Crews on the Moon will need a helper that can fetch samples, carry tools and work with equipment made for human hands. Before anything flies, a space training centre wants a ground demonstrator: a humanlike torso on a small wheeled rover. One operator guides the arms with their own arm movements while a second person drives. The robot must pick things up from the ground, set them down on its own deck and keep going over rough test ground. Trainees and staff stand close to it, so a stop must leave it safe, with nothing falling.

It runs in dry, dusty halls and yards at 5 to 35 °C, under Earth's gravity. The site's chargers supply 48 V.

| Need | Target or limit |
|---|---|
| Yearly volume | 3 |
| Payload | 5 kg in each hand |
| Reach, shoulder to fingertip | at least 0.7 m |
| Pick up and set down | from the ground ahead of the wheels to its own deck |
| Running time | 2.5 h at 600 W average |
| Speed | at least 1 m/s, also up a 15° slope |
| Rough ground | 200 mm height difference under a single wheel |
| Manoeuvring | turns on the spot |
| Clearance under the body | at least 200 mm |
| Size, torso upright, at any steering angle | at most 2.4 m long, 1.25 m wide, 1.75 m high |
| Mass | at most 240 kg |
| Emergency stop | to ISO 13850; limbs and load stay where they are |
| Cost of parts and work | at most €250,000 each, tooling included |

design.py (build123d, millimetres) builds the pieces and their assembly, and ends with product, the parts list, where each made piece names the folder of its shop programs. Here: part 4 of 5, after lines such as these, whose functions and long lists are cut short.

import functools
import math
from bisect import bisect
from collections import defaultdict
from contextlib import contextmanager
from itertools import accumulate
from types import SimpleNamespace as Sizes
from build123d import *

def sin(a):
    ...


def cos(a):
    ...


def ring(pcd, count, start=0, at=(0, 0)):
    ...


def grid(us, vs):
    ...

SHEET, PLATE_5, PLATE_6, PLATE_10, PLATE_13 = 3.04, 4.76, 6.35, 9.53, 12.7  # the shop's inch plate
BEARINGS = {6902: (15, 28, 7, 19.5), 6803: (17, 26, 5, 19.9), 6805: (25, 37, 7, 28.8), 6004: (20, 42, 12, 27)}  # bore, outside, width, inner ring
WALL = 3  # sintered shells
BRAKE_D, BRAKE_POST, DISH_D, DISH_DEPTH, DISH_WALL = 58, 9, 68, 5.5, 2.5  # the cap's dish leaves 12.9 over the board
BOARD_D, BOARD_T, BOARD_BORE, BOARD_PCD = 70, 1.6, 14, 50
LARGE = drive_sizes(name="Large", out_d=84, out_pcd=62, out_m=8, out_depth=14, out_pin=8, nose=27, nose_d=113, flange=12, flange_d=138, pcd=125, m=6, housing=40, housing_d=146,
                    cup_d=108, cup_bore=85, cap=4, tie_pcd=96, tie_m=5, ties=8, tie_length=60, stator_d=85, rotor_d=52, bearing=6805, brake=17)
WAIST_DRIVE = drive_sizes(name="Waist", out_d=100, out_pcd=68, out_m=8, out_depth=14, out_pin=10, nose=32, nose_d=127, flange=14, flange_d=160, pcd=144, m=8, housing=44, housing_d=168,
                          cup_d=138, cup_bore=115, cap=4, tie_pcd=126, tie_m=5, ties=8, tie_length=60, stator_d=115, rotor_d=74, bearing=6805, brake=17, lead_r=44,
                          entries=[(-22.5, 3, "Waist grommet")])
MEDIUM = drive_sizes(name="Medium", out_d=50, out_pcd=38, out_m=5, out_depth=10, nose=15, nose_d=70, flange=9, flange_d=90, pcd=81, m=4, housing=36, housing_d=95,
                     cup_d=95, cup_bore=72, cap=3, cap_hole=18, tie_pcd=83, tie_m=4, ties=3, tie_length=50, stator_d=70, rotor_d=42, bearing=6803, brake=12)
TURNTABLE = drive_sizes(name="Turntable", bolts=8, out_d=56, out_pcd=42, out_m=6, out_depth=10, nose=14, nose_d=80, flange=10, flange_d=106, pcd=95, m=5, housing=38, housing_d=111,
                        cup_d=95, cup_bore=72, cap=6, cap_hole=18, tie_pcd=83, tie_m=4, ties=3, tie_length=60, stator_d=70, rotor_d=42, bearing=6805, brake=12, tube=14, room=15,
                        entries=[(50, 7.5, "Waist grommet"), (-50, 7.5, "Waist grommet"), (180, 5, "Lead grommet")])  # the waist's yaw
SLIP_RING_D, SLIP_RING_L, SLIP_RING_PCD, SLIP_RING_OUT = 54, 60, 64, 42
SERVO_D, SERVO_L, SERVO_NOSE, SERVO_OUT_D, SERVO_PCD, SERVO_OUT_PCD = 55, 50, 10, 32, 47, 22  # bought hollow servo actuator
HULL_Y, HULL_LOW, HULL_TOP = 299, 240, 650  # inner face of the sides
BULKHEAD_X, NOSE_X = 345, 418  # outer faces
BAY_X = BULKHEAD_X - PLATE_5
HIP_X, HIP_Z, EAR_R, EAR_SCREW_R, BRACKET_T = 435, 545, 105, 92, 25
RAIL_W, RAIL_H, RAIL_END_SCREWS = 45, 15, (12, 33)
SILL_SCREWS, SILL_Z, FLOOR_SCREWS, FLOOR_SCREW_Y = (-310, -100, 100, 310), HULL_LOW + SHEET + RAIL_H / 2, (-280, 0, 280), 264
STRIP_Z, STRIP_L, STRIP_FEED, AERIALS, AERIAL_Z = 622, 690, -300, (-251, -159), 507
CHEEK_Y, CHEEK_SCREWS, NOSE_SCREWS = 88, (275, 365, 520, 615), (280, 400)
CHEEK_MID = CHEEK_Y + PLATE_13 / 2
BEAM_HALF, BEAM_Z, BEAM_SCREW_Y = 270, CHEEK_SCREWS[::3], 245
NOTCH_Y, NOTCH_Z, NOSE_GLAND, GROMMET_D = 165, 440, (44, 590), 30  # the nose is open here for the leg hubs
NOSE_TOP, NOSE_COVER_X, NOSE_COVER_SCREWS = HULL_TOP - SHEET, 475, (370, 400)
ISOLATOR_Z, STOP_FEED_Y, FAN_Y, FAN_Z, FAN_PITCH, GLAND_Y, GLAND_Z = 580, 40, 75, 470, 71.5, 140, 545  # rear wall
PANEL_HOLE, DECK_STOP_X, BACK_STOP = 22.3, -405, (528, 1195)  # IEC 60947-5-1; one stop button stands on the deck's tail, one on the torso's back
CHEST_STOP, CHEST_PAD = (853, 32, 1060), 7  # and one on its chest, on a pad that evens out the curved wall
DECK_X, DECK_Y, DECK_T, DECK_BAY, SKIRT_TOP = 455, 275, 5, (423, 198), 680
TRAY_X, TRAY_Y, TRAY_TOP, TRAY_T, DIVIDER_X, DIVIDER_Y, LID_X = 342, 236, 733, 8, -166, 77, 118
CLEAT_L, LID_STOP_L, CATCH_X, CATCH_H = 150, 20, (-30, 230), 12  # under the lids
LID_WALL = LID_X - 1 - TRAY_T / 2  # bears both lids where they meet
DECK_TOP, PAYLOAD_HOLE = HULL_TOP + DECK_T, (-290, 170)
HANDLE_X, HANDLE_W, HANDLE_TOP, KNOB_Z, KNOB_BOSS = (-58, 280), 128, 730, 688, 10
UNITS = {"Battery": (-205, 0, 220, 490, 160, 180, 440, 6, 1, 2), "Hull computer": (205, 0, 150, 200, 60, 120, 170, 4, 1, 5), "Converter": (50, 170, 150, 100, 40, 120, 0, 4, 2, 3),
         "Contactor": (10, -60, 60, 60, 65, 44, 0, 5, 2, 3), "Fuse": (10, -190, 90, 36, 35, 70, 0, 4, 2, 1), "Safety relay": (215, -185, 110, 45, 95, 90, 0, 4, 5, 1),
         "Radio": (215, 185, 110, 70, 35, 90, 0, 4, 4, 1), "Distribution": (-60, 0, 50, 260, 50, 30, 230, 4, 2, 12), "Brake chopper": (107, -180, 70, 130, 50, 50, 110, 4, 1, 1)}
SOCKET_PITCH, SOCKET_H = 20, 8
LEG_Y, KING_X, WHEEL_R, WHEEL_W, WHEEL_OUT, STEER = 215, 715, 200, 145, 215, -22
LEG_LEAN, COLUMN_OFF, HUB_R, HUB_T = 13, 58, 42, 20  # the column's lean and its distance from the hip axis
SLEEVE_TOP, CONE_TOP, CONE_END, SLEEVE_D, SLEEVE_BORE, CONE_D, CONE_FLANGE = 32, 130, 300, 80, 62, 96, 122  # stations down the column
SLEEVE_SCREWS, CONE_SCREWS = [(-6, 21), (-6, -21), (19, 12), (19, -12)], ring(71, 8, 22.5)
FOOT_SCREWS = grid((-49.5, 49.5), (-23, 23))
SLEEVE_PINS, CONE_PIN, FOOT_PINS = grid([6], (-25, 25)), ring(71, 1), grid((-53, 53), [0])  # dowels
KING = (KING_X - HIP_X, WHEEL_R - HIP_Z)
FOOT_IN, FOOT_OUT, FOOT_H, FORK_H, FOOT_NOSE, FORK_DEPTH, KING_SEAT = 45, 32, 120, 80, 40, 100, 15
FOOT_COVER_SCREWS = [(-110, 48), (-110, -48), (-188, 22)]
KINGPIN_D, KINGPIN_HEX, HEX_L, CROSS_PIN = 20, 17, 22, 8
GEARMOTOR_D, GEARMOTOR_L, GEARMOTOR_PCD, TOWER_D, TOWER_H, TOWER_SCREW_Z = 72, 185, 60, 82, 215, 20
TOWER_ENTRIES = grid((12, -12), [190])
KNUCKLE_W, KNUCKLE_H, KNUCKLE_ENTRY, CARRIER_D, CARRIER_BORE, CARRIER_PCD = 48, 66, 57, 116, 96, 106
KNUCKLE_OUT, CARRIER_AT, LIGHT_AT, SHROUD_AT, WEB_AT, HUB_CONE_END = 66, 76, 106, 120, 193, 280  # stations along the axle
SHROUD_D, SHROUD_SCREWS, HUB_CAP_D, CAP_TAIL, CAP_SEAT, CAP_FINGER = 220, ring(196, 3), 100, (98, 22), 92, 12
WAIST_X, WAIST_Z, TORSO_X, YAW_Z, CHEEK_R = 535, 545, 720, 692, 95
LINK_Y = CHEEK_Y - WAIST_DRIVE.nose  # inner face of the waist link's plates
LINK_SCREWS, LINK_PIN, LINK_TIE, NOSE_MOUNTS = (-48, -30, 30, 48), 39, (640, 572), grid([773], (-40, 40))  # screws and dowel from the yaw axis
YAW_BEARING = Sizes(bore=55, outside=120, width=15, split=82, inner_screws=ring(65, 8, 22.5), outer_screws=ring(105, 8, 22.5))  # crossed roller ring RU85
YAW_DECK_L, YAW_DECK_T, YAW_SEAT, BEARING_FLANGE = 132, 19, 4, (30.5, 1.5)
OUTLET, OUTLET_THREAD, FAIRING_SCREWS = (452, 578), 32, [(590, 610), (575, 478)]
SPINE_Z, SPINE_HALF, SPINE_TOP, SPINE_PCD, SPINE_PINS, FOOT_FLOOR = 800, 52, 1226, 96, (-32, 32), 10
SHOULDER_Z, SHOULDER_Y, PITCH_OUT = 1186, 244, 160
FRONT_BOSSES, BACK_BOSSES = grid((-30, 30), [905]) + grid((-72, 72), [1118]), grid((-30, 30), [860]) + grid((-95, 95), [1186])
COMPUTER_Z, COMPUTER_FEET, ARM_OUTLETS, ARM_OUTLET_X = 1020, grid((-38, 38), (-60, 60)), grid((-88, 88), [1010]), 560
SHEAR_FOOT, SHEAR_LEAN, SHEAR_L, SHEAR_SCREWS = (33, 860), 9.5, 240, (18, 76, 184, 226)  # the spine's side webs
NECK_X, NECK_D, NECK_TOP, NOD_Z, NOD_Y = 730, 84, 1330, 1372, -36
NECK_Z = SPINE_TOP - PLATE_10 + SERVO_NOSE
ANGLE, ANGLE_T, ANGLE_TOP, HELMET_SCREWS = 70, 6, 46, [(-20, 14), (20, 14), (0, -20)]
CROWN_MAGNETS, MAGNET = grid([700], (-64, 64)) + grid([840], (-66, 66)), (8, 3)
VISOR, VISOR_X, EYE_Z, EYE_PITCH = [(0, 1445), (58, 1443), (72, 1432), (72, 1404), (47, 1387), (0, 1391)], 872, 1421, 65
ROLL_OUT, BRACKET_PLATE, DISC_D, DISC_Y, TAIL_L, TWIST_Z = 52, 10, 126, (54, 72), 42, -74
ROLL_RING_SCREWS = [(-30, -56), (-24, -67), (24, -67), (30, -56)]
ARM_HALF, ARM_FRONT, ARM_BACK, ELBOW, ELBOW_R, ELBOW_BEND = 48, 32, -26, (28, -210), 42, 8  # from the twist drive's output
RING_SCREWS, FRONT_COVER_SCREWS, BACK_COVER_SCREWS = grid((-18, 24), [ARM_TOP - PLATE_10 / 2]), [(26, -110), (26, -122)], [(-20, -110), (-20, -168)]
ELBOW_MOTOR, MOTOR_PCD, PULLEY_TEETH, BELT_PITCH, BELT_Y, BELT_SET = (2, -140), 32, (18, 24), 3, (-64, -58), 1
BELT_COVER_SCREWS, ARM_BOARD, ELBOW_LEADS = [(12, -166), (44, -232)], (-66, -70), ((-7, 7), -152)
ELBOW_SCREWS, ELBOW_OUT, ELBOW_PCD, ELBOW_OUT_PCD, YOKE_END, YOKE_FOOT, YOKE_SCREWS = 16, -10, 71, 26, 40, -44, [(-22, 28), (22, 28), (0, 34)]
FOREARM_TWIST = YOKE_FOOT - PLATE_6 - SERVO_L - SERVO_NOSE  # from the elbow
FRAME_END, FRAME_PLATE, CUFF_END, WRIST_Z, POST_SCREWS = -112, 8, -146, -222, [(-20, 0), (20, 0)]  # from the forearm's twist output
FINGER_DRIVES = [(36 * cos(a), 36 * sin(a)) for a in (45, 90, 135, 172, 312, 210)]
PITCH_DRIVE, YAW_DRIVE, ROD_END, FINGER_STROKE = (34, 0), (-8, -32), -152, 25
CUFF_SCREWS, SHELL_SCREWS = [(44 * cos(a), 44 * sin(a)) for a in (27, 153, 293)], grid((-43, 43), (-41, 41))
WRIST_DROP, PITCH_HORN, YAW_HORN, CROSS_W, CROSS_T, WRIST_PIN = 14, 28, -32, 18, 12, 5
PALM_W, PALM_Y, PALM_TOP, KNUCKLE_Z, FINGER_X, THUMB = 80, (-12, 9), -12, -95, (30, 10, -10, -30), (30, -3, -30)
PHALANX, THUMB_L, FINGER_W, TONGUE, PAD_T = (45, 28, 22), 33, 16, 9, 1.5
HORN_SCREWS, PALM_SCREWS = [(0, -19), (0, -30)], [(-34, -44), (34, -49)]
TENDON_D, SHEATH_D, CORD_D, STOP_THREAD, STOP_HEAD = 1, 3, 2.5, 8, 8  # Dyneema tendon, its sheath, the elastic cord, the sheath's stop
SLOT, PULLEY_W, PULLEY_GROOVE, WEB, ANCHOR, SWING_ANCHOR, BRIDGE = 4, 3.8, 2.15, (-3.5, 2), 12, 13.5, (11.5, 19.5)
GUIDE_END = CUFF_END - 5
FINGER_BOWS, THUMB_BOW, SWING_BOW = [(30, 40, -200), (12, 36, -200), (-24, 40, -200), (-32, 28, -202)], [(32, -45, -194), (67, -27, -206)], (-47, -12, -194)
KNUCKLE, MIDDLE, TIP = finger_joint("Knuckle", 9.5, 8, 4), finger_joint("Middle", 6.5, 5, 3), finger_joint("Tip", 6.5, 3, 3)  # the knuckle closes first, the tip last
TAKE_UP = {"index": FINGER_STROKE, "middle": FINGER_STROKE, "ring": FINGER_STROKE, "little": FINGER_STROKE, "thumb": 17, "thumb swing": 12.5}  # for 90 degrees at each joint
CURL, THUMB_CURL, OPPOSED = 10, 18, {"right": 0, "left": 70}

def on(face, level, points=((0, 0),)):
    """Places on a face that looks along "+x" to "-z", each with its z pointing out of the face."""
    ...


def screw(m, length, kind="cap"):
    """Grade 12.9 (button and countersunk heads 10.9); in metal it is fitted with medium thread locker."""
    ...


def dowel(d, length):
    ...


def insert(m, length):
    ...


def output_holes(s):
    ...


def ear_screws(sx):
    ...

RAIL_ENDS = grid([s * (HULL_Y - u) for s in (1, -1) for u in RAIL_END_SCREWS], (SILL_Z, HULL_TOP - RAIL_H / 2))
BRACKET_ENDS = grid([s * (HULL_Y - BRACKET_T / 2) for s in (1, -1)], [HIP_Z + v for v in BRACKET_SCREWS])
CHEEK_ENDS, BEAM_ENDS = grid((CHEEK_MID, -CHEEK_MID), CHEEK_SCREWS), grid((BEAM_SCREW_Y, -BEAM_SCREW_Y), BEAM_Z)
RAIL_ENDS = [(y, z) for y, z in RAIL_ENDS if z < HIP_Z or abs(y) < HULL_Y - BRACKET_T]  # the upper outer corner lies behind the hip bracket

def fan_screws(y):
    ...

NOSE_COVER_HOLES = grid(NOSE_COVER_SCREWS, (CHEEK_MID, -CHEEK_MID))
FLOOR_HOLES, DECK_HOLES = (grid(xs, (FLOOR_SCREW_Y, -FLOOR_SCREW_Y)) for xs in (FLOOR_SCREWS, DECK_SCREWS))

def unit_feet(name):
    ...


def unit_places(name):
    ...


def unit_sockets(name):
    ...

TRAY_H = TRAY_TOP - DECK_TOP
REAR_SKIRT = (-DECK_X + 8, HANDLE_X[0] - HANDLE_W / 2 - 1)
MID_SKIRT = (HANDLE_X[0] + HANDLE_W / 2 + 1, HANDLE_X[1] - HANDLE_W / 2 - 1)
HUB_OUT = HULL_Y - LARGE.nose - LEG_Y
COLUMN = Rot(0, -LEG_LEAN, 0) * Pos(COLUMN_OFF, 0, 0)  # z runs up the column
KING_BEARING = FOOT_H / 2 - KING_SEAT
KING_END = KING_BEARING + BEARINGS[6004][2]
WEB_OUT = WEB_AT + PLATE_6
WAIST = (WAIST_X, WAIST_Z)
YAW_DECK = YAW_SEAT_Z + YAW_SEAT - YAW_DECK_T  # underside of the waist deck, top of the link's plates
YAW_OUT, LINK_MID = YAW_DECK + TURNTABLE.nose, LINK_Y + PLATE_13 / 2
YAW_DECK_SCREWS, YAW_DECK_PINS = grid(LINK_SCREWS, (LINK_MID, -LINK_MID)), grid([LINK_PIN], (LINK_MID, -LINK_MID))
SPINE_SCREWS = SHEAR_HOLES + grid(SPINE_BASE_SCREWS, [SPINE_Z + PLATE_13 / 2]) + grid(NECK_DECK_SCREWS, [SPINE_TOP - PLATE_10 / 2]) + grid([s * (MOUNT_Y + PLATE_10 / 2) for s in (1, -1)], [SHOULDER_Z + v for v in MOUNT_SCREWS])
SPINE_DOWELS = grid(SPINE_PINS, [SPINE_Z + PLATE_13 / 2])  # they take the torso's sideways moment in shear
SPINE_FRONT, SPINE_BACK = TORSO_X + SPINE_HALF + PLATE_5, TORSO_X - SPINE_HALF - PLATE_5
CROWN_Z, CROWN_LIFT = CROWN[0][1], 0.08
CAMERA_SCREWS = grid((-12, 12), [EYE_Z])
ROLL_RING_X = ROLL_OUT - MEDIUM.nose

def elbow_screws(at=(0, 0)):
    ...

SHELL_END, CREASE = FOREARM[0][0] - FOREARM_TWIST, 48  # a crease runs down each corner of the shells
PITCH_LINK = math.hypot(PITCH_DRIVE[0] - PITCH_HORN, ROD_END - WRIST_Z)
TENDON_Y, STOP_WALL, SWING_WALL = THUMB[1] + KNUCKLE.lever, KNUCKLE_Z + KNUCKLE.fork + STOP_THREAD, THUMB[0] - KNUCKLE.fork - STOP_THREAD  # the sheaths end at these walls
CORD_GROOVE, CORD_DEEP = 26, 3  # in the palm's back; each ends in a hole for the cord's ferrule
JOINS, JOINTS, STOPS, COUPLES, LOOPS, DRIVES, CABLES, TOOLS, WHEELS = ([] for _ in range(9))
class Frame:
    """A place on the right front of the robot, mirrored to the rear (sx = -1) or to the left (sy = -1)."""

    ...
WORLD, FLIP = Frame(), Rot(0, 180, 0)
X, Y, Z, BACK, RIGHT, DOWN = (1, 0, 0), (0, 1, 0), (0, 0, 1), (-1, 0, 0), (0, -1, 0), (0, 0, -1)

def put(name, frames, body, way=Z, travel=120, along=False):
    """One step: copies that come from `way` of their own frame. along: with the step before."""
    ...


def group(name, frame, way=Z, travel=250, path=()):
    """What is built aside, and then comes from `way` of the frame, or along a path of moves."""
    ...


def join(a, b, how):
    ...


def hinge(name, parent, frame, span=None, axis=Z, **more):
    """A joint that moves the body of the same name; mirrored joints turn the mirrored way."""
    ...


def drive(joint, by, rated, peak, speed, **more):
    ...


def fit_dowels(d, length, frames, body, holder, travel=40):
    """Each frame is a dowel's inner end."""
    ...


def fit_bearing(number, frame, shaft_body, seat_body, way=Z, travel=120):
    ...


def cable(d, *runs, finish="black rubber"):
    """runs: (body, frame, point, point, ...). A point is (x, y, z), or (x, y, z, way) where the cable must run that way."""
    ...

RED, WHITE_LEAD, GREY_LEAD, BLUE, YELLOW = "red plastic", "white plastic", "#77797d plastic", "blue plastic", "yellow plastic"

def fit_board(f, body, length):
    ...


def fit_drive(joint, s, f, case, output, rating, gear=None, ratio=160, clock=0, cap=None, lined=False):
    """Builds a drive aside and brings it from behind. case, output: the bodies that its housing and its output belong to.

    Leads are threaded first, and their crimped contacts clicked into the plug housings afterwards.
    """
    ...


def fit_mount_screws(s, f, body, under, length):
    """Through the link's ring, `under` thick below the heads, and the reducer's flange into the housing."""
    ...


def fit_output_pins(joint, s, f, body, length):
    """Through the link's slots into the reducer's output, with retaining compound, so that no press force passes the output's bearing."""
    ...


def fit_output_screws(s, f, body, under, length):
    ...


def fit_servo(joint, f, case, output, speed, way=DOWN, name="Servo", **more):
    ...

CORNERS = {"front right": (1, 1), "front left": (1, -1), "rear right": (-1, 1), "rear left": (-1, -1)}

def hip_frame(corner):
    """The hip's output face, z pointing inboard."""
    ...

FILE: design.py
def fit_hull():
    h, sides = "hull", [WORLD, Frame(sy=-1)]
    put("Floor", WORLD * Pos(0, 0, HULL_LOW), h)
    for f in (WORLD, Frame(sx=-1, sy=-1)):
        put("Sill", f * Pos(0, -HULL_Y, SILL_Z), h)
    put(screw(5, 12, "button"), WORLD * on("-z", HULL_LOW, FLOOR_HOLES), h)
    for sx, name, x in ((1, "Front bulkhead", BAY_X), (-1, "Rear bulkhead", -BULKHEAD_X)):
        wall = put(name, WORLD * Pos(x, 0, 0), h, (sx, 0, 0))
        put("Grommet", Frame(sx=sx) * on("+x", BULKHEAD_X, grid((GLAND_Y, -GLAND_Y), [GLAND_Z])), h, travel=12)
    join(put("Lead grommet", WORLD * on("-x", -BULKHEAD_X, [(STOP_FEED_Y, ISOLATOR_Z)])[0], h, travel=15), wall, "glue")
    for sy in (1, -1):
        put("Top rail", WORLD * Pos(0, -sy * HULL_Y, HULL_TOP - RAIL_H / 2) * Rot(90 - 90 * sy, 0, 0), h, (0, 0, sy))
    for f in (WORLD, Frame(sx=-1)):
        put(screw(6, 16), f * on("+x", BULKHEAD_X, RAIL_ENDS), h)
    for corner in CORNERS:
        f, joint = hip_frame(corner), corner + " leg"
        with group(corner + " hip", Frame(Location(), *CORNERS[corner]), X):
            put("Hip bracket", f * Pos(0, 0, -LARGE.nose), h)
            fit_drive(joint, LARGE, f, h, joint, (300, 480, 15), ratio=-160, clock=-LEG_LEAN, lined=True)
            fit_mount_screws(LARGE, f, h, BRACKET_T - 7, 40)
    for f in (WORLD, Frame(sx=-1)):
        put(screw(8, 20), f * on("-x", BAY_X, BRACKET_ENDS), h, travel=30)
    put("Cross beam", [WORLD * Pos(BAY_X, 0, z) for z in BEAM_Z], h, BACK)
    put(screw(6, 16), WORLD * on("+x", BULKHEAD_X, BEAM_ENDS), h)
    for f in sides:
        plate = put("Side plate", f * Pos(0, -HULL_Y, 0), h, RIGHT)
        put(screw(6, 16), f * on("-y", -HULL_Y - PLATE_5, ear_screws(1) + ear_screws(-1)), h)
        put(screw(4, 12, "flat"), f * on("-y", -HULL_Y - PLATE_5, grid(SILL_SCREWS, [SILL_Z])), h)
        join(put("Lead grommet", f * on("-y", -HULL_Y - PLATE_5, [(STRIP_FEED, STRIP_Z)])[0], h, travel=15), plate, "glue")
        join(put("Hull light", f * Pos(0, -HULL_Y - PLATE_5 - 1.5, STRIP_Z), h, RIGHT), plate, "glue")
    for place, lean in zip(on("-y", -HULL_Y - PLATE_5, grid(AERIALS, [AERIAL_Z])), (100, 88)):
        put("Aerial", WORLD * place * Rot(0, 0, lean), h)


def fit_electrics():
    h = "hull"
    for name, unit in UNITS.items():
        for x, y in unit_places(name):
            f = WORLD * Pos(x, y, HULL_LOW + SHEET)
            put(name, f, h, travel=420)
            put(screw(unit[7], 12, "button"), f * on("-z", -SHEET, unit_feet(name)), h)
    for y in (FAN_Y, -FAN_Y):
        put("Fan", WORLD * on("+x", -BAY_X, [(y, FAN_Z)])[0], h, travel=40)
        put(screw(4, 30), WORLD * on("+x", 25 - BAY_X, fan_screws(y)), h, travel=40)
    for name, z in (("Isolator", ISOLATOR_Z), ("Charge socket", FAN_Z)):
        fit_panel_unit(name, WORLD * on("-x", -BULKHEAD_X, [(0, z)])[0], h, PLATE_5)


def fit_panel_unit(name, f, body, wall):
    put(name, f, body)
    put("Panel nut", f * Pos(0, 0, -wall), body, DOWN, 50)

def fit_deck():
    h, mid, top, catches = "hull", DECK_TOP + TRAY_H / 2, WORLD * Pos(0, 0, DECK_TOP), {}
    catch_frame = lambda x, sy: WORLD * Pos(x, sy * (TRAY_T + 7 - TRAY_Y), TRAY_TOP - 5)

    def fit_cleats(lid, cleat_x, stop_x, catch_x):
        """The cleat lies against one wall and both sides, the stop against the other wall."""
        cleat = put("Lid cleat", WORLD * Pos(cleat_x, 0, TRAY_TOP - 4), h, DOWN)
        for part in (cleat, put("Lid stop", WORLD * Pos(stop_x, 0, TRAY_TOP - 4), h, DOWN)):
            join(part, lid, "glue")
        for sy in (1, -1):
            strike = put("Lid strike", catch_frame(catch_x, sy), h, DOWN)
            join(strike, cleat, "glue")
            join(strike, catches[catch_x, sy], "magnet")

    with group("deck", WORLD):
        base = put("Deck base", WORLD * Pos(0, 0, HULL_TOP), h)
        put("Grommet", top * Pos(*PAYLOAD_HOLE), h, travel=12)
        walls = [put("Tray side", WORLD * on("-y", y, [(0, mid)])[0], h, Y) for y in (TRAY_T - TRAY_Y, TRAY_Y)]
        cross = [put("Tray wall", WORLD * on("+x", x, [(0, mid)])[0], h, Y) for x in (-TRAY_X, DIVIDER_X, LID_WALL, TRAY_X - TRAY_T)]
        short = [put("Tray divider", WORLD * on("-y", y + TRAY_T / 2, [((TRAY_T - TRAY_X + DIVIDER_X) / 2, mid)])[0], h, Y) for y in (DIVIDER_Y, -DIVIDER_Y)]
        trim = [put("End skirt", top * Pos(TRAY_X + 80, 0, 0) * Rot(0, 0, 90), h)]
        trim += put("Middle skirt", [top * Pos(-TRAY_X - 80, y, 0) * Rot(0, 0, -90) for y in (-132, 132)], h)  # the stop button stands between them
        fit_panel_unit("Stop button", top * Pos(DECK_STOP_X, 0, 0), h, DECK_T)
        for sy, wall in zip((1, -1), walls):
            f = Frame(Pos(0, 0, DECK_TOP), 1, sy)
            edge = top * Pos(0, -sy * DECK_Y, 0)
            trim += [put(name, edge * Pos(sum(span) / 2, 0, 0) * Rot(0, 0, 90 - 90 * sy), h) for name, span in (("Rear skirt", REAR_SKIRT), ("Middle skirt", MID_SKIRT))]
            trim.append(put("Corner block", f * Pos(DECK_X - 106, 39 - DECK_Y, 0), h))
            for x in HANDLE_X:
                g = top * Pos(x, -sy * TRAY_Y, 0) * Rot(0, 0, 90 - 90 * sy)
                handle = put("Handle", g, h)
                join(handle, wall, "glue")
                boss = g * on("-y", -KNOB_BOSS, [(0, KNOB_Z - DECK_TOP)])
                fit_inserts(4, boss, handle, h)
                put("Latch knob", boss, h)
            for part in cross:
                join(part, wall, "glue")
            for x in CATCH_X:
                catches[x, sy] = put("Lid catch", catch_frame(x, sy) * Pos(0, 0, -CATCH_H), h)
                join(catches[x, sy], wall, "glue")
        for part in walls + cross + short + trim:
            join(part, base, "glue")
    put(screw(5, 16, "flat"), WORLD * on("+z", DECK_TOP, DECK_HOLES), h)
    with group("front lid", WORLD):
        front = put("Front lid", WORLD * Pos(0, 0, TRAY_TOP), h)
        fit_cleats(front, TRAY_X - TRAY_T - 0.5 - CLEAT_L / 2, LID_WALL + TRAY_T + 0.5 + LID_STOP_L / 2, CATCH_X[1])
    f = WORLD * Pos(DIVIDER_X + 142, 0, TRAY_TOP)
    with group("middle lid", WORLD):
        middle = put("Middle lid", f, h)
        fit_cleats(middle, DIVIDER_X + TRAY_T + 0.5 + CLEAT_L / 2, LID_WALL - 0.5 - LID_STOP_L / 2, CATCH_X[0])
        for pad in put("Lid pad", f * on("+z", 4, grid((-50, 85), (-185, 185))), h):
            join(pad, middle, "glue")


def fit_wheel(corner, axle):
    steer, wheel, f = corner + " steering", corner + " wheel", axle * Pos(0, 0, WEB_AT)
    with group(corner + " hub", axle):
        carrier = put("Hub carrier", axle, steer)
        join(put("Hub light", axle, steer), carrier, "glue")
        join(put("Lead grommet", axle * on("+x", CARRIER_D / 2 + 0.5, [(0, CARRIER_AT + 10)])[0], steer, travel=15), carrier, "glue")
        fit_drive(wheel, MEDIUM, f, steer, wheel, (44, 75, 390), "Wheel", 50)
        fit_mount_screws(MEDIUM, f, steer, PLATE_10, 25)
        knuckle = put("Knuckle", axle, steer, DOWN)
        put(screw(5, 20), axle * on("-z", KNUCKLE_OUT, ring(CARRIER_PCD, 6, 30)), steer)
    with group(wheel, axle):
        rim = put("Rim", axle, wheel)
        join(put("Wheel web", axle, wheel), rim, "weld")  # the hoop is drawn tight round the web, then TIG welded
        tyre = put("Tyre", axle, wheel)
        join(tyre, rim, "glue")
        with group(corner + " hub cone", axle):
            cone = put("Hub cone", axle, wheel)
            for nut in put(insert(4, 8), axle * on("-z", WEB_OUT, SHROUD_SCREWS), wheel):
                join(nut, cone, "press")
        put("Wheel shroud", axle, wheel, DOWN)
        put(screw(4, 90), axle * on("-z", SHROUD_AT, SHROUD_SCREWS), wheel)
    fit_output_screws(MEDIUM, f, wheel, PLATE_6, 14)
    join(put("Hub cap", axle * Rot(0, 0, -25), wheel), cone, "snap")
    hinge(wheel, steer, f)
    WHEELS.append([wheel, tyre])
    return knuckle


def fit_leg(corner):
    sx, sy = CORNERS[corner]
    leg, steer, hip = corner + " leg", corner + " steering", hip_frame(corner)
    f = Frame(Pos(HIP_X, -LEG_Y, HIP_Z), sx, sy)
    column, king, turn = f * COLUMN, f * Pos(KING[0], 0, KING[1]), STEER * sx * sy
    pin = king * Rot(0, 0, turn)
    axle = pin * Plane((0, 0, 0), x_dir=Z, z_dir=RIGHT).location
    hub = f * Rot(0, -LEG_LEAN, 0) * on("+y", -HUB_OUT)[0]
    arm_up = {"after": {corner.split()[1] + " shoulder pitch": 90}} if sx > 0 else {}  # a hanging hand is in a front leg's way
    hinge(leg, "hull", hip, (-10, 60), DOWN, **arm_up)  # further down the column would meet the hull
    hinge(steer, leg, king, (-28 - turn, 90 - turn), **arm_up)  # toward the leg the tyre has room for 28 degrees; a turn on the spot needs 73 the other way
    with group(leg, f, Y, 6):
        head = put("Leg hub", hub, leg)
        fit_dowels(6, 20, column * on("-z", 10 - SLEEVE_TOP, SLEEVE_PINS), leg, head)
        tube = put("Leg sleeve", column * Pos(0, 0, -SLEEVE_TOP), leg, DOWN)
        put(screw(8, 25), column * on("-z", -SLEEVE_TOP - 12, SLEEVE_SCREWS), leg)
        fit_dowels(4, 12, column * on("-z", 6 - CONE_TOP, CONE_PIN), leg, tube)
        put("Leg cone", column * Pos(0, 0, -CONE_TOP), leg, DOWN)
        put(screw(5, 20), column * on("-z", -CONE_TOP - 8, CONE_SCREWS), leg)
        with group(corner + " foot", column, DOWN):
            foot = put("Foot", king, leg)
            fit_dowels(6, 16, column * on("+z", -CONE_END - 10, FOOT_PINS), leg, foot)
        put(screw(6, 20), column * on("+z", 8 - CONE_END, FOOT_SCREWS), leg, travel=25)
        put("Foot cover", king * Pos(0, -FOOT_OUT - 0.76, 0), leg, RIGHT)
        put(screw(4, 8), king * on("-y", -FOOT_OUT - 1.52, FOOT_COVER_SCREWS), leg)
        upper = fit_bearing(6004, king * Pos(0, 0, KING_BEARING), steer, leg)
        top = king * Pos(0, 0, FOOT_H / 2)
        motor_parts = put("Steering gearmotor", top, leg), put("Steering output", pin * Pos(0, 0, FOOT_H / 2), steer, along=True)
        put(screw(5, 30), king * on("-z", FORK_H / 2, ring(GEARMOTOR_PCD, 4, 45)), leg)
        fit_board(top * Pos(0, 0, GEARMOTOR_L + BRAKE_POST), leg, 8)
        put("Steering tower", top, leg)
        put("Tower grommet", top * on("-x", -80, TOWER_ENTRIES), leg, travel=12)
        put(screw(4, 10), top * (on("+y", TOWER_D / 2 - 1.5, [(0, TOWER_SCREW_Z)])), leg)
        put(screw(4, 10), top * (on("-y", 1.5 - TOWER_D / 2, [(0, TOWER_SCREW_Z)])), leg)
        knuckle = fit_wheel(corner, axle)
        with group(corner + " kingpin", pin, DOWN):  # the bearing is pressed on with the pin's head on the anvil, then into the foot by its outer ring
            kingpin = put("Kingpin", pin, steer)
            lower = fit_bearing(6004, king * Pos(0, 0, -KING_END), steer, leg, travel=160)
        join(put(dowel(CROSS_PIN, 45), pin * on("+x", -22.5)[0], steer), knuckle, "press")
        for (inner, outer), fit in ((lower, "press"), (upper, "glue")):
            join(inner, kingpin, fit)
            join(outer, foot, "press")
        join(kingpin, motor_parts[1], "glue")
    fit_output_pins(leg, LARGE, hub, leg, 30)
    put(screw(8, 30), hub * on("+z", HUB_T, output_holes(LARGE)), leg, travel=110)
    drive(steer, motor_parts, 80, 120, 60, brake=True)


SIDES = {"right": 1, "left": -1}


def fit_inserts(m, frames, part, body):
    for nut in put(insert(m, 8 if m == 4 else 6), frames, body, travel=12):
        join(nut, part, "press")


def shoulder_frame(side):
    """Where the shoulder's axes cross."""
    return Frame(Pos(TORSO_X, -SHOULDER_Y, SHOULDER_Z), 1, SIDES[side])


def pitch_frame(side):
    return shoulder_frame(side) * on("-y", SHOULDER_Y - PITCH_OUT)[0]


def outlet_frame(side):
    return Frame(sy=SIDES[side]) * on("-y", -CHEEK_Y - PLATE_13, [OUTLET])[0] * Rot(0, 0, -75)


def turntable_frame():
    return WORLD * Pos(TORSO_X, 0, YAW_OUT) * Rot(0, 0, 180)


def fit_cheek(name, side):
    with group(name.lower(), Frame(sy=SIDES[side]), RIGHT):
        cheek = put(name, WORLD * Pos(0, -SIDES[side] * CHEEK_MID, 0), "hull")
        put("Cable outlet", outlet_frame(side), "hull")
        put("Outlet nut", outlet_frame(side) * Pos(0, 0, -PLATE_13), "hull", DOWN, 30)
    return cheek


def fit_waist():
    w, t, f, yaw = "waist pitch", "waist yaw", WORLD * on("-y", -CHEEK_Y, [WAIST])[0], WORLD * Pos(TORSO_X, 0, YAW_Z)
    left, table, deck = WORLD * on("+y", 0, [WAIST])[0], turntable_frame(), WORLD * Pos(TORSO_X, 0, YAW_DECK)
    hinge(w, "hull", f, (-10, 70), DOWN)
    hinge(t, w, yaw, (-170, 170))
    with group("waist", WORLD, X):
        put("Waist drive plate", WORLD * Pos(0, -LINK_MID, 0), w)
        fit_drive(w, WAIST_DRIVE, f, w, "hull", (460, 600, 25))
        fit_mount_screws(WAIST_DRIVE, f, w, PLATE_13, 40)
        put("Waist tie", WORLD * on("+y", 0, [LINK_TIE])[0], w)
        plate = put("Waist bearing plate", WORLD * Pos(0, LINK_MID, 0), w, Y)
        trunnion = put("Waist trunnion", left, w)
        join(trunnion, plate, "press")
        for g in (WORLD, Frame(sy=-1)):
            put(screw(8, 25), g * on("-y", -LINK_Y - PLATE_13, [LINK_TIE]), w)
        with group("waist deck", WORLD):
            fit_dowels(5, 16, deck * on("-z", 8, YAW_DECK_PINS), w, put("Waist deck", deck, w))
            fit_drive(t, TURNTABLE, table, w, t, (140, 229, 45))
            fit_mount_screws(TURNTABLE, table, w, YAW_DECK_T - YAW_SEAT - 6, 30)
            put("Turntable bearing outer", yaw, w)
            put("Turntable bearing inner", yaw, t, along=True)
            put(screw(5, 20), yaw * on("+z", -5.4, YAW_BEARING.outer_screws), w)
            put("Slip ring", table * Pos(0, 0, TURNTABLE.z_cap), w, DOWN)
            put(screw(3, 10), table * on("-z", TURNTABLE.z_cap - 4, ring(SLIP_RING_PCD, 3, 60)), w)
            with group("waist nose", WORLD, X):
                nose = put("Waist nose", WORLD, w)
                fit_inserts(4, WORLD * on("+z", YAW_DECK, NOSE_MOUNTS), nose, w)
                join(put("Range sensor", WORLD, w, DOWN), nose, "glue")
            put(screw(4, 25), WORLD * on("+z", YAW_DECK + YAW_DECK_T, NOSE_MOUNTS), w)
        put(screw(6, 30), deck * on("+z", YAW_DECK_T, YAW_DECK_SCREWS), w)
        fit_cheek("Drive cheek", "right")
        fit_output_pins(w, WAIST_DRIVE, f, "hull", 24)
        fit_output_screws(WAIST_DRIVE, f, "hull", PLATE_13, 25)
        seat = left * Pos(0, 0, CHEEK_Y - BEARING_FLANGE[1])
        inner, outer = put("Trunnion bearing inner", seat, w), put("Trunnion bearing outer", seat, "hull", along=True)
        join(inner, trunnion, "press")
        join(outer, fit_cheek("Bearing cheek", "left"), "press")
        for side in SIDES:
            g = Frame(Pos(0, -CHEEK_Y - PLATE_13, 0), 1, SIDES[side])
            put("Waist fairing", g, "hull", RIGHT)
            put(screw(4, 16), g * on("-y", -8, FAIRING_SCREWS), "hull")
    put(screw(6, 16), WORLD * on("-x", BAY_X, [at for at in CHEEK_ENDS if at[1] not in BEAM_Z]), "hull")
    put(screw(6, 60), WORLD * on("-x", BAY_X - RAIL_W, [at for at in CHEEK_ENDS if at[1] in BEAM_Z]), "hull")
    put("Nose plate", WORLD * Pos(NOSE_X, 0, 0), "hull", DOWN, 225)
    put("Nose grommet", WORLD * on("+x", NOSE_X, grid((NOSE_GLAND[0], -NOSE_GLAND[0]), NOSE_GLAND[1:])), "hull", travel=12)
    put(screw(5, 12, "button"), WORLD * on("+x", NOSE_X, grid((CHEEK_MID, -CHEEK_MID), NOSE_SCREWS)), "hull")
    put("Nose cover", WORLD * Pos(0, 0, NOSE_TOP), "hull")
    put(screw(4, 12, "flat"), WORLD * on("+z", HULL_TOP, NOSE_COVER_HOLES), "hull")


def fit_torso():
    t, yaw, axis = "waist yaw", WORLD * Pos(TORSO_X, 0, YAW_Z), WORLD * Pos(TORSO_X, 0, 0)
    put("Spine foot", yaw, t)
    put(screw(5, 20), yaw * on("+z", FOOT_FLOOR, YAW_BEARING.inner_screws), t)
    put(screw(6, 35), yaw * on("+z", FOOT_FLOOR, output_holes(TURNTABLE)), t)
    base = put("Spine base", axis * Pos(0, 0, SPINE_Z), t)
    put(screw(6, 25), axis * on("+z", SPINE_Z + PLATE_13, ring(SPINE_PCD, 4, 45)), t)
    for face, sx in (("+x", 1), ("-x", -1)):
        fit_dowels(6, 14, axis * on(face, sx * (SPINE_HALF - 9), SPINE_DOWELS), t, base)
    put("Rear spine plate", WORLD * Pos(SPINE_BACK, 0, 0), t, BACK)
    put("Spine web", [axis * Pos(0, s * SHEAR_FOOT[0], SHEAR_FOOT[1]) * Rot(-s * SHEAR_LEAN, 0, 0) for s in (1, -1)], t, X)
    for side in SIDES:
        f, joint = pitch_frame(side), side + " shoulder pitch"
        with group(side + " shoulder mount", WORLD, X):
            put("Shoulder mount", f * Pos(0, 0, -MEDIUM.nose), t)
            fit_drive(joint, MEDIUM, f, t, joint, (64, 120, 90))
            fit_mount_screws(MEDIUM, f, t, PLATE_10, 25)
    neck = WORLD * Pos(NECK_X, 0, NECK_Z)
    with group("neck deck", WORLD, X):
        put("Neck deck", axis * Pos(0, 0, SPINE_TOP - PLATE_10), t)
        fit_servo("neck yaw", neck, t, "neck yaw", 120, name="Neck servo", brake=True)
        put(screw(3, 16, "flat"), neck * on("+z", PLATE_10 - SERVO_NOSE, ring(SERVO_PCD, 4, 45)), t)
    put(screw(5, 12, "button"), WORLD * on("-x", SPINE_BACK, SPINE_SCREWS), t)
    put("Front spine plate", WORLD * Pos(SPINE_FRONT - PLATE_5, 0, 0), t, X)
    put(screw(5, 12, "button"), WORLD * on("+x", SPINE_FRONT, SPINE_SCREWS), t)
    with group("chest shell", WORLD, X, 300):
        shell = put("Chest shell", WORLD, t)
        fit_inserts(4, WORLD * on("-x", SPINE_FRONT, FRONT_BOSSES), shell, t)
        join(put("Collar", WORLD, t), shell, "glue")
        join(put("Chest light", WORLD, t, X), shell, "glue")
        fit_panel_unit("Stop button", WORLD * on("+x", CHEST_STOP[0], [CHEST_STOP[1:]])[0], t, CHEST_PAD)
    put(screw(4, 12), WORLD * on("-x", SPINE_FRONT - PLATE_5, FRONT_BOSSES), t, travel=200)
    computer = WORLD * Pos(SPINE_BACK, 0, COMPUTER_Z)
    put("Chest computer", computer, t, BACK)
    put(screw(4, 10), computer * on("-x", -4, COMPUTER_FEET), t)
    with group("back shell", WORLD, BACK, 200):
        back = put("Back shell", WORLD, t)
        fit_panel_unit("Stop button", WORLD * on("-x", BACK_STOP[0], [(0, BACK_STOP[1])])[0], t, DECK_T)
    for part in put("Back grommet", WORLD * on("-x", ARM_OUTLET_X, ARM_OUTLETS), t, travel=30):
        join(part, back, "glue")
    put(screw(4, 10), WORLD * on("-x", SPINE_BACK - 5, BACK_BOSSES), t, travel=160)


def fit_head():
    n, h, neck, nod = "neck yaw", "neck pitch", WORLD * Pos(NECK_X, 0, NECK_Z), WORLD * Pos(NECK_X, 0, NOD_Z)
    f = nod * on("-y", NOD_Y)[0]
    hinge(n, "waist yaw", neck, (-80, 80))
    hinge(h, n, f, (-35, 35), DOWN)
    put("Neck", neck, n)
    put(screw(4, 14), neck * on("+z", 6, ring(SERVO_OUT_PCD, 4, 45)), n)
    fit_servo(h, f, n, h, 120, name="Neck servo", brake=True)
    put(screw(3, 12), f * on("+z", 6 - SERVO_NOSE, ring(SERVO_PCD, 4, 45)), n)
    put("Head bracket", nod, h, RIGHT)
    put(screw(4, 14), f * on("+z", ANGLE_T, ring(SERVO_OUT_PCD, 4, 45)), h)
    helmet = put("Helmet", WORLD, h)
    put(screw(4, 10), nod * on("+z", ANGLE_TOP + 4, HELMET_SCREWS), h)
    with group("visor", WORLD, X):
        visor = put("Visor", WORLD, h)
        fit_inserts(3, WORLD * on("-x", VISOR_X - 9, CAMERA_SCREWS), visor, h)
        put("Stereo camera", WORLD * Pos(VISOR_X - 9, 0, EYE_Z), h, BACK)
        put(screw(3, 20), WORLD * on("-x", VISOR_X - 23, CAMERA_SCREWS), h)
    join(visor, helmet, "glue")
    lower = put("Magnet", WORLD * on("+z", CROWN_Z, CROWN_MAGNETS), h)
    with group("crown", WORLD):
        crown = put("Crown", WORLD, h)
        upper = put("Magnet", WORLD * on("-z", CROWN_Z + CROWN_LIFT, CROWN_MAGNETS), h)
    for a, b in zip(lower, upper):
        join(a, helmet, "glue")
        join(b, crown, "glue")
        join(b, a, "magnet")


def slide(name, parent, frame, span, **more):
    JOINTS.append({"name": name, "type": "slide", "on": parent, "moves": name, "at": frame.point(), "axis": frame.way(), "range": list(span), **more})


def loop(a, b, frame, axis=Y, **more):
    LOOPS.append({"between": [a, b], "at": frame.point(), "axis": frame.way(*axis), **more})


def fit_pin(d, length, frame, body, holder, travel=40):
    """A dowel along the frame's z, centred on it."""
    join(put(dowel(d, length), frame * Pos(0, 0, -length / 2), body, travel=travel), holder, "press")


ALONG_Y, ALONG_X = on("+y", 0)[0], on("+x", 0)[0]


def round_pulley(radius, *angles, pitch=0):
    """Points on the way round a pulley in a digit's frame: 0 degrees is the gripping side, and the way runs down there."""
    return [(radius * cos(a), pitch * (0.5 + a / 360), radius * sin(a), (sin(a), -pitch / math.tau / radius, -cos(a))) for a in angles]


def full_turn(j, parent, before, joint, after):
    """The tendon's turn round a pulley, which gives it the same lever at every angle."""
    return [(parent, before, *round_pulley(j.lever, 0, -80, -160, pitch=TENDON_D)), (joint, after, *round_pulley(j.lever, -260, -360, pitch=TENDON_D))]


def fit_stop(f, body, travel=12):
    """Screws a sheath stop in. Returns the way along which the sheath enters it."""
    put("Sheath stop", f, body, travel=travel)
    return body, f, (0, 0, STOP_HEAD + 1, DOWN), (0, 0, 2, DOWN)


def fit_digit(side, digit, parent, holder, f, parts, curl, cord, tendon=None):
    """Segments, each pinned in the fork of the one before. cord: its way from its anchor; tendon: its way, if it meets the first pulley without a turn. Returns the tendon's way along them.

    An elastic cord along the back opens the digit: it pulls 8 N at straight and 15 N in a fist.
    """
    runs, cord, pinned = [], list(cord), bool(tendon)
    for k, (part, length, j) in enumerate(parts):
        joint, after = f"{side} {digit} {k + 1}", f * Rot(0, -curl, 0)
        hinge(joint, parent, f, (-curl, 90 - curl), RIGHT)
        with group(joint, after, DOWN, 30):
            copy = put(part, after, joint)
            put(f"{j.name} pulley", after * ALONG_Y, joint, X, 20)
        if k or pinned:
            fit_pin(j.pin, FINGER_W, after * ALONG_Y, parent, holder)
        STOPS.append({"joint": joint, "at": -curl, "between": [copy, holder]})
        COUPLES.append({"follows": joint, "drive": f"{side} {digit} rod", "ratio": 90 / TAKE_UP[digit], "cable": True})
        runs += [*tendon, (joint, after, (j.lever, 0, -0.3, DOWN))] if tendon and not k else full_turn(j, parent, f, joint, after)
        cord += [(parent, f, (-j.cord, 0, 0.5, DOWN)), (joint, after, (-j.cord, 0, -0.5, DOWN))]
        taper = math.degrees(math.atan2(j.r - MIDDLE.r, length - j.neck - MIDDLE.fork))
        join(put("Proximal pad" if taper else "Finger pad", after * Pos(j.r, 0, -j.neck) * Rot(0, taper, 0), joint, X), copy, "glue")
        parent, holder, f = joint, copy, after * Pos(0, 0, -length)
    fit_pin(TIP.pin, FINGER_W, after * Pos(0, 0, -ANCHOR) * ALONG_Y, parent, holder)
    cable(CORD_D, *cord, (parent, after, (-(TIP.pin + CORD_D) / 2, 0, -ANCHOR)))
    return runs + [(parent, after, ((TIP.pin + TENDON_D) / 2, -TENDON_D / 2, -ANCHOR))]


def fit_hand(side, hand, twist, rods):
    """Palm, fingers and thumb. rods: the joint, the tip and the cuff's sheath stop of each of the six finger drives.

    250 N in a tendon give 1.5, 0.9 and 0.5 N m at a finger's joints, after the sheath's friction and the cord.
    """
    body, arm, (tx, pin_y, tz), j = side + " wrist yaw", side + " forearm twist", THUMB, KNUCKLE
    palm, groove = put("Palm", hand, body), PALM_Y[0] + CORD_DEEP - CORD_D / 2 - 0.1
    parts = list(zip(("Proximal phalanx", "Middle phalanx", "Distal phalanx"), PHALANX, (KNUCKLE, MIDDLE, TIP)))
    sheaths, ways = [], []
    for finger, x, bow in zip(("index", "middle", "ring", "little"), FINGER_X, FINGER_BOWS):
        f = hand * Pos(x, pin_y, KNUCKLE_Z) * Rot(0, 0, 90)
        sheaths.append([(arm, twist, bow), (body, hand, (0.18 * x, 14.5, -14, DOWN), (0.24 * x, 9.8, -37), (0.6 * x, 5.8, -51)), fit_stop(hand * Pos(x, TENDON_Y, STOP_WALL), body, 9)])
        with group(f"{side} {finger}", hand, DOWN, 40):
            ways.append(fit_digit(side, finger, body, palm, f, parts, CURL, [(body, hand, (x, groove, KNUCKLE_Z + CORD_GROOVE, DOWN))]))
    for s in (1, -1):
        fit_pin(j.pin, 36, hand * Pos(s * (PALM_W / 2 - 18), pin_y, KNUCKLE_Z) * Rot(0, s * 90, 0), body, palm)
    swing, pivot = side + " thumb swing", hand * Pos(*THUMB)
    base, sideways = pivot * Rot(0, 0, OPPOSED[side]), Plane((0, 0, 0), x_dir=Y, z_dir=BACK).location
    hinge(swing, body, pivot, (-OPPOSED[side], 90 - OPPOSED[side]))
    with group(side + " thumb", base, X, 40):
        holder = put("Thumb base", base, swing)
        put("Knuckle pulley", base, swing, BACK, 20)
        fit_pin(TIP.pin, FINGER_W, base * Pos(SWING_ANCHOR, 0, 0) * FLIP, swing, holder)
        f = base * Pos(THUMB_L, 0, 0) * Plane((0, 0, 0), x_dir=DOWN, z_dir=BACK).location
        sheaths.append([(arm, twist, *THUMB_BOW), fit_stop(base * Pos(THUMB_L - j.lever, 0, BRIDGE[1]), swing)])
        ways.append(fit_digit(side, "thumb", swing, holder, f, parts[::2], THUMB_CURL, [(swing, f, (-j.cord, 0, 1.5, DOWN))], [(swing, f, (-0.3, 0, j.lever, X))]))
    fit_pin(j.pin, 28, pivot * Pos(0, 0, 4), body, palm)
    STOPS.append({"joint": swing, "at": -OPPOSED[side], "between": [holder, palm]})
    COUPLES.append({"follows": swing, "drive": swing + " rod", "ratio": 90 / TAKE_UP["thumb swing"], "cable": True})
    before, after = pivot * sideways, base * sideways
    cable(CORD_D, (body, hand, (tx - 22, groove, tz, X)), (body, before, (-j.cord, 0, 0.5, DOWN)), (swing, after, *round_pulley(-j.cord, 6, 32), (-2.5, 0, -SWING_ANCHOR - 1.5)))  # swings the thumb back
    sheaths.append([(arm, twist, SWING_BOW), (body, hand, (-19, 13.5, 4, DOWN), (-18, 12, -15), (-12, 6, -27)), fit_stop(hand * on("-x", SWING_WALL, [(TENDON_Y, tz)])[0], body)])
    ways.append([*full_turn(j, body, before, swing, after), (swing, after, *round_pulley(j.lever, -386, pitch=TENDON_D), (1.9, -TENDON_D / 2, -SWING_ANCHOR - 1))])
    for (joint, tip, stop), at, sheath, way in zip(rods, FINGER_DRIVES, sheaths, ways):
        # From the cuff to the hand each tendon runs in a lined wound sheath that bows, so the wrist doesn't pull it; the adjusters set its length
        sheath = [(arm, stop, (0, 0, 2, Z), (0, 0, STOP_HEAD + 1, Z)), *sheath]
        cable(SHEATH_D, *sheath, finish="steel")
        cable(TENDON_D, (joint, twist, (*at, tip, DOWN)), *sheath, *way, finish=WHITE_LEAD)
    put("Palm cover", hand, body, Y)
    put(screw(3, 8), hand * on("+y", PALM_Y[1] + 2.5, PALM_SCREWS), body)
    horn = hand * Rot(0, 0, -90)
    put("Yaw horn", horn, body, X)
    put(screw(4, 14), horn * on("+x", 6 - PALM_Y[0], HORN_SCREWS), body)
    return palm


def fit_forearm(side, twist):
    arm, pitch, yaw = (f"{side} {name}" for name in ("forearm twist", "wrist pitch", "wrist yaw"))
    wrist, seat = twist * Pos(0, 0, WRIST_Z), FRAME_END + FRAME_PLATE
    hand, rods = wrist * Pos(0, 0, -WRIST_DROP), []
    hinge(pitch, arm, wrist, (-45, 45), RIGHT)
    hinge(yaw, pitch, hand, (-25, 25), X)
    frame = put("Forearm frame", twist, arm)
    join(put("Forearm grommet", twist * on("+y", 19, [(0, -16)])[0], arm, travel=10), frame, "glue")
    poses = [CURL] * 4 + [THUMB_CURL, OPPOSED[side]]
    for (name, stroke), at, pose in zip(TAKE_UP.items(), FINGER_DRIVES, poses):
        joint, f, drawn = f"{side} {name} rod", twist * Pos(*at, seat), pose / 90 * stroke
        parts = put("Finger drive", f, arm), put("Finger rod", f * Pos(0, 0, drawn), joint, along=True)
        swung_out = {"after": {side + " thumb swing rod": -OPPOSED[side] / 90 * TAKE_UP["thumb swing"]}} if name == "thumb" and OPPOSED[side] else {}  # an opposed thumb closes on the palm
        slide(joint, arm, f, (-drawn, stroke - drawn), **swung_out)
        drive(joint, parts, 250, 400, 21, brake=True)
        rods.append((joint, FRAME_END - FINGER_STROKE - 4 + drawn, twist * on("-z", GUIDE_END, [at])[0]))
    for joint, rod, at, span in ((pitch, "Pitch rod", PITCH_DRIVE, 23), (yaw, "Yaw rod", YAW_DRIVE, 18)):
        f = twist * Pos(*at, seat)
        parts = put("Wrist drive", f, arm), put(rod, f, joint + " rod", along=True)
        slide(joint + " rod", arm, f, (-span, span))
        drive(joint, parts, 8, 14, 150, brake=True)
    return wrist, hand, rods


def fit_wrist(side, twist, wrist, hand, rods):
    arm, pitch, yaw = (f"{side} {name}" for name in ("forearm twist", "wrist pitch", "wrist yaw"))
    shells = twist * Pos(0, 0, -FOREARM_TWIST)
    post = put("Wrist post", wrist, arm, DOWN)
    put(screw(4, 14), twist * on("-z", FRAME_END - 6, POST_SCREWS), arm)
    link, low, high = yaw + " link", wrist * Pos(0, YAW_HORN, 0), twist * Pos(0, YAW_HORN, ROD_END)
    balls = ((low * on("-y", 0)[0], yaw), (high * ALONG_X, yaw + " rod"))
    put("Yaw link", low, link, RIGHT, 10)
    for f, body in balls:
        put("Yaw link ball", f, body, along=True)
    put(screw(3, 16), balls[1][0] * Pos(0, 0, 5), yaw + " rod", travel=18)
    JOINTS.append({"name": link, "type": "ball", "on": yaw + " rod", "moves": link, "at": high.point(), "axis": high.way(), "range": [-20, 20]})
    loop(link, yaw, low, type="ball")
    with group(side + " cuff", twist, DOWN, 260):
        stops = [stop for _, _, stop in rods]
        fit_inserts(4, stops, put("Forearm cuff", twist, arm), arm)
        put("Sheath stop", stops, arm, travel=12)
    put(screw(3, 12), twist * on("-z", FRAME_END - 5, CUFF_SCREWS), arm)
    put("Wrist cross", wrist, pitch, DOWN)
    fit_pin(WRIST_PIN, 22, wrist * ALONG_Y, arm, post)
    link, low, high = pitch + " link", wrist * Pos(PITCH_HORN, 0, 0), twist * Pos(*PITCH_DRIVE, ROD_END)
    bar = put("Pitch link", low * Rot(0, math.degrees(math.asin((PITCH_DRIVE[0] - PITCH_HORN) / PITCH_LINK)), 0), link, X, 20)
    for f in (low, high):
        fit_pin(3, 10, f * ALONG_Y, link, bar, 14)
    hinge(link, pitch + " rod", high, (-30, 30), Y)
    loop(link, pitch, low)
    with group(side + " hand", hand, DOWN):
        palm = fit_hand(side, hand, twist, rods)
    fit_pin(WRIST_PIN, 30, hand * Rot(0, -90, 0), yaw, palm)
    put(screw(3, 16), balls[0][0] * Pos(0, 0, 5), yaw, travel=18)
    for name, sx in (("Forearm front shell", 1), ("Forearm back shell", -1)):
        spots = [at for at in SHELL_SCREWS if at[0] * sx > 0]
        with group(f"{side} {name.lower()}", twist, (sx, 0, 0), 100):
            fit_inserts(3, twist * on("-z", SHELL_END + 0.5, spots), put(name, shells, arm), arm)
        put(screw(3, 10), twist * on("-z", SHELL_END - 3.5, spots), arm, travel=40)
    TOOLS.append({"on": palm, "at": hand.point(0, 20, -70), "payload_kg": 5})

def fit_elbow(side, upper):
    """Outer plate with motor, belt and reducer; the yoke with the forearm's twist servo; the inner plate."""
    arm, elbow, spin, rotor = (f"{side} {name}" for name in ("arm twist", "elbow", "elbow input", "elbow motor"))
    centre, outer = upper * Pos(ELBOW[0], 0, ELBOW[1]), -ARM_HALF - PLATE_6
    fore = centre * Rot(0, -ELBOW_BEND, 0)
    f, m = centre * on("+y", ELBOW_OUT)[0], upper * on("+y", ELBOW_OUT, [ELBOW_MOTOR])[0] * Rot(0, 0, -110)
    yoke, twist = fore * Plane((0, ELBOW_OUT, 0), x_dir=DOWN, z_dir=Y).location, fore * Pos(0, 0, FOREARM_TWIST)
    hinge(elbow, arm, centre, (-ELBOW_BEND, 125 - ELBOW_BEND), RIGHT)
    hinge(spin, arm, f)
    hinge(rotor, arm, m)
    hinge(side + " forearm twist", elbow, twist, (-90, 90))
    put("Outer arm plate", upper * Pos(0, outer + PLATE_6 / 2, 0), arm)
    put("Elbow reducer", f, arm)
    flexspline, generator = put("Elbow reducer output", yoke, elbow, along=True), put("Elbow wave generator", f, spin, along=True)
    put(screw(4, 18), f * on("+z", 12 - ARM_HALF - ELBOW_OUT, elbow_screws()), arm)
    motor_parts = put("Elbow motor", m, arm), put("Elbow motor shaft", m, rotor, along=True)
    put(screw(4, 12, "button"), upper * on("-y", outer, ring(MOTOR_PCD, 3, 110, ELBOW_MOTOR)), arm)
    wheels = put("Motor pulley", m, rotor, DOWN), put("Reducer pulley", f, spin, DOWN)
    for wheel, shaft in zip(wheels, (motor_parts[1], generator)):
        join(wheel, shaft, "glue")  # the flat carries the torque; retaining compound keeps the pulley on
    belt = put("Elbow belt", upper * Pos(0, sum(BELT_Y) / 2, 0), arm, RIGHT)
    put("Belt cover", upper * Pos(0, outer, 0), arm, RIGHT)
    put(screw(3, 16), upper * on("-y", outer - 11, BELT_COVER_SCREWS), arm)
    COUPLES.append({"follows": spin, "drive": elbow, "ratio": 120, "between": [generator, flexspline], "unit": True})
    COUPLES.append({"follows": rotor, "drive": spin, "between": list(wheels), "belt": belt})
    drive(elbow, motor_parts, 40, 70, 120, brake=True)
    with group(side + " elbow yoke", centre, Y):
        put("Forearm flange", fore * Pos(0, 0, YOKE_FOOT), elbow)
        fit_servo(side + " forearm twist", twist * FLIP, elbow, side + " forearm twist", 150, Z)
        put(screw(3, 12, "flat"), fore * on("+z", YOKE_FOOT, ring(SERVO_PCD, 4, 45)), elbow)
        seat = put("Elbow yoke", yoke, elbow, BACK)
        put(screw(5, 16), fore * on("-z", YOKE_FOOT - PLATE_6, YOKE_SCREWS), elbow)
    put(screw(4, 16), yoke * on("+z", 8, ring(ELBOW_OUT_PCD, 6)), elbow)
    with group(side + " inner arm plate", centre, Y):
        put("Inner arm plate", upper * Pos(0, ARM_HALF + PLATE_6 / 2, 0), arm)
        trunnion = put("Elbow trunnion", centre * ALONG_Y, arm, DOWN)
        put(screw(3, 12), centre * on("+y", -outer, ring(16, 6)), arm)
        rings = fit_bearing(6805, centre * on("+y", YOKE_END - BEARINGS[6805][2])[0], arm, elbow, DOWN)
    join(rings[0], trunnion, "press")
    join(rings[1], seat, "press")
    return twist


ELBOW_BOARD = on("+x", ARM_BOARD[0], [(0, ARM_BOARD[1])])[0] * Rot(0, 0, 90)


def fit_arm(side):
    pitch, roll, arm = (f"{side} {name}" for name in ("shoulder pitch", "shoulder roll", "arm twist"))
    s, f = shoulder_frame(side), pitch_frame(side)
    upper, barrel = s * Pos(0, 0, TWIST_Z), s * on("+x", ROLL_OUT)[0]
    ring_drive = upper * Rot(0, 0, 90)
    hinge(pitch, "waist yaw", f, (-50, 150))
    hinge(roll, pitch, barrel, (0, 110), DOWN)
    hinge(arm, roll, upper, (-90, 90))
    put("Shoulder bracket", f, pitch)
    fit_output_screws(MEDIUM, f, pitch, 9, 16)
    with group(side + " arm", s, path=[(-3, 0, 0), (0, -8, 0), (0, -300, 300)]):
        twist = fit_elbow(side, upper)
        with group(side + " twist ring", upper):
            put("Twist ring", upper * Pos(0, 0, -MEDIUM.nose), arm)
            fit_drive(arm, MEDIUM, ring_drive, arm, roll, (64, 120, 120), ratio=-160, lined=True)
            fit_mount_screws(MEDIUM, ring_drive, arm, PLATE_10, 25)
        faces = [(face, sy * (ARM_HALF + PLATE_6)) for face, sy in (("-y", -1), ("+y", 1))]
        for face, y in faces:
            put(screw(5, 16), upper * on(face, y, RING_SCREWS), arm)
        for name, way, spots in (("Arm front cover", X, FRONT_COVER_SCREWS), ("Arm back cover", BACK, BACK_COVER_SCREWS)):
            with group(f"{side} {name.lower()}", upper, way, 80):
                cover = put(name, upper, arm)
                for face, y in faces:
                    fit_inserts(3, upper * on(face, math.copysign(ARM_HALF, y), spots), cover, arm)
                if way is BACK:
                    fit_inserts(3, upper * ELBOW_BOARD * on("+z", 0, ring(BOARD_PCD, 3)), cover, arm)
                    fit_board(upper * ELBOW_BOARD, arm, 6)
                    join(put("Hand fuse", upper * Pos(0, ARM_HALF - WALL - 5, 0), arm, RIGHT, 15), cover, "glue")
            for face, y in faces:
                put(screw(3, 12), upper * on(face, y, spots), arm)
        put("Shoulder saddle", s, roll)
        put(screw(5, 16), s * on("+z", TWIST_Z + 9, ring(MEDIUM.out_pcd, 6, 30)), roll)
        put("Roll ring", s * Pos(ROLL_RING_X, 0, 0), roll, X)
        put(screw(6, 20, "button"), s * on("+x", ROLL_RING_X + PLATE_10, ROLL_RING_SCREWS), roll)
        fit_drive(roll, MEDIUM, barrel, roll, pitch, (64, 120, 90), cap="Shoulder tail")
        fit_mount_screws(MEDIUM, barrel, roll, PLATE_10, 25)
        with group(side + " forearm", twist, DOWN):
            parts = fit_forearm(side, twist)
        put(screw(4, 14), twist * on("-z", -6, ring(SERVO_OUT_PCD, 4, 45)), side + " forearm twist")
        fit_wrist(side, twist, *parts)
    fit_output_screws(MEDIUM, barrel, pitch, BRACKET_PLATE, 18)


# ================================================================ cables
WAIST_SOCKET, TRUNK_SOCKET = 3, 21  # on the distribution block
PAIR = ((0.8, RED), (-0.8, "black plastic"))  # the two leads of a light


def socket(name, k, copy=0):
    """The mouth of a floor unit's socket."""
    (x, y), (u, v) = unit_places(name)[copy], unit_sockets(name)[k]
    return x + u, y + v, HULL_LOW + SHEET + UNITS[name][4] + SOCKET_H


def link(d, a, b, over=0, **more):
    """An arch from one socket to another."""
    reach = math.dist(a[:2], b[:2])
    top = max(max(a[2], b[2]) + max(4 * d, min(reach / 2, 50)), over)
    cable(d, ("hull", WORLD, (*a, Z), ((a[0] + b[0]) / 2, (a[1] + b[1]) / 2, top, (b[0] - a[0], b[1] - a[1], 0)), (*b, DOWN)), **more)


def to_rear_wall(d, a, x, y, z, **more):
    cable(d, ("hull", WORLD, (*a, Z), (a[0] - 70, (a[1] + y) / 2, max(z, 470)), (x + 40, y, z, BACK), (x, y, z, BACK)), **more)


def wire_hull():
    block, relay, panel = functools.partial(socket, "Distribution"), functools.partial(socket, "Safety relay"), 40 - BULKHEAD_X
    link(8, socket("Battery", 0), socket("Fuse", 0), finish=RED)
    link(8, socket("Battery", 1), block(5), 470)
    to_rear_wall(8, socket("Fuse", 1), panel, -5, ISOLATOR_Z, finish=RED)
    to_rear_wall(8, block(6), panel, 5, ISOLATOR_Z, finish=RED)
    to_rear_wall(7, block(4), panel, 0, FAN_Z)
    link(8, block(16), socket("Contactor", 0), finish=RED)
    link(8, socket("Contactor", 2), socket("Contactor", 2, 1), finish=RED)
    link(8, socket("Contactor", 0, 1), block(15), 390, finish=RED)
    link(3, block(17), socket("Contactor", 3), 375, finish=YELLOW)  # the control rail, through the second poles
    link(3, socket("Contactor", 5), socket("Contactor", 5, 1), finish=YELLOW)
    link(3, socket("Contactor", 3, 1), block(18), 405, finish=YELLOW)
    link(7, block(7), socket("Brake chopper", 0), 440)
    link(4, relay(3), block(TRUNK_SOCKET), 450, finish=YELLOW)  # the torso's stop lines and Ethernet leave the trunk at its plug
    link(5, socket("Hull computer", 4), block(TRUNK_SOCKET), 430, finish=BLUE)
    cable(3.5, ("hull", WORLD, (*relay(2), Z), (60, -80, 520), (-260, STOP_FEED_Y, ISOLATOR_Z, BACK), (-BULKHEAD_X - 5, STOP_FEED_Y, ISOLATOR_Z, BACK), (-388, 18, ISOLATOR_Z + 3), (DECK_STOP_X, 0, DECK_TOP - 40, Z)), finish=YELLOW)
    for k in (0, 1):
        link(6, block(20 - k), socket("Converter", 0, k), 360)
        link(3, relay(k), socket("Contactor", 1, k), finish=BLUE)
        to_rear_wall(3, socket("Converter", 2, k), 25 - BAY_X, (FAN_Y + 10) * (1 - 2 * k), FAN_Z + 38.5)
        sy, plug = 1 - 2 * k, socket("Converter", 5, k)
        for dx, finish in PAIR:
            cable(1.4, ("hull", Frame(Pos(dx, 0, 0)), (*plug, Z), (0, sy * 120 + 40, 560), (STRIP_FEED + 30, sy * 240, STRIP_Z - 6), (STRIP_FEED, sy * 285, STRIP_Z, (0, sy, 0)),
                        (STRIP_FEED, sy * (HULL_Y + PLATE_5), STRIP_Z, (0, sy, 0))), finish=finish)
        cable(3, ("hull", WORLD, (*socket("Radio", k), Z), (120, 80, 480), (AERIALS[k] + 30, -220, AERIAL_Z), (AERIALS[k], 3.3 - HULL_Y, AERIAL_Z, RIGHT)))
    link(4, socket("Converter", 3, 1), relay(4), 410)
    link(5, socket("Converter", 4, 1), socket("Hull computer", 2))
    link(4, socket("Converter", 4), socket("Radio", 2))
    link(5, socket("Hull computer", 3), socket("Radio", 3), finish=BLUE)
    link(6, socket("Hull computer", 0), block(14), 420, finish=BLUE)
    x, y = PAYLOAD_HOLE
    cable(5, ("hull", WORLD, (*socket("Hull computer", 1), Z), (60, 60, 540), (x + 40, y - 10, 590), (x, y, DECK_TOP, Z), (x + 30, y + 20, 722), (x + 75, y + 25, 700), (x + 70, y - 20, DECK_TOP + 4)), finish=BLUE)


def through_drive(s):
    """From the output's face along the centre tube to the board."""
    return (0, 0, 0, DOWN), (0, 0, s.z_board + 3, DOWN)


def to_outlet(d, plug, side, rise):
    """From the block through the nose and the cheek; two cables lie one over the other."""
    (y, z), f = NOSE_GLAND, Frame(sy=SIDES[side])
    cable(d, ("hull", WORLD, (*plug, Z)), ("hull", f, (120, -60, 540 + 3 * rise), (BULKHEAD_X, -36, z + rise, X), (NOSE_X - 4, -y, z + rise - 1, (1, -0.1, -0.1)), (OUTLET[0], -CHEEK_Y + 5, OUTLET[1] + rise, RIGHT),
                                                  (OUTLET[0], -CHEEK_Y - PLATE_13 - 4, OUTLET[1] + rise, RIGHT)))
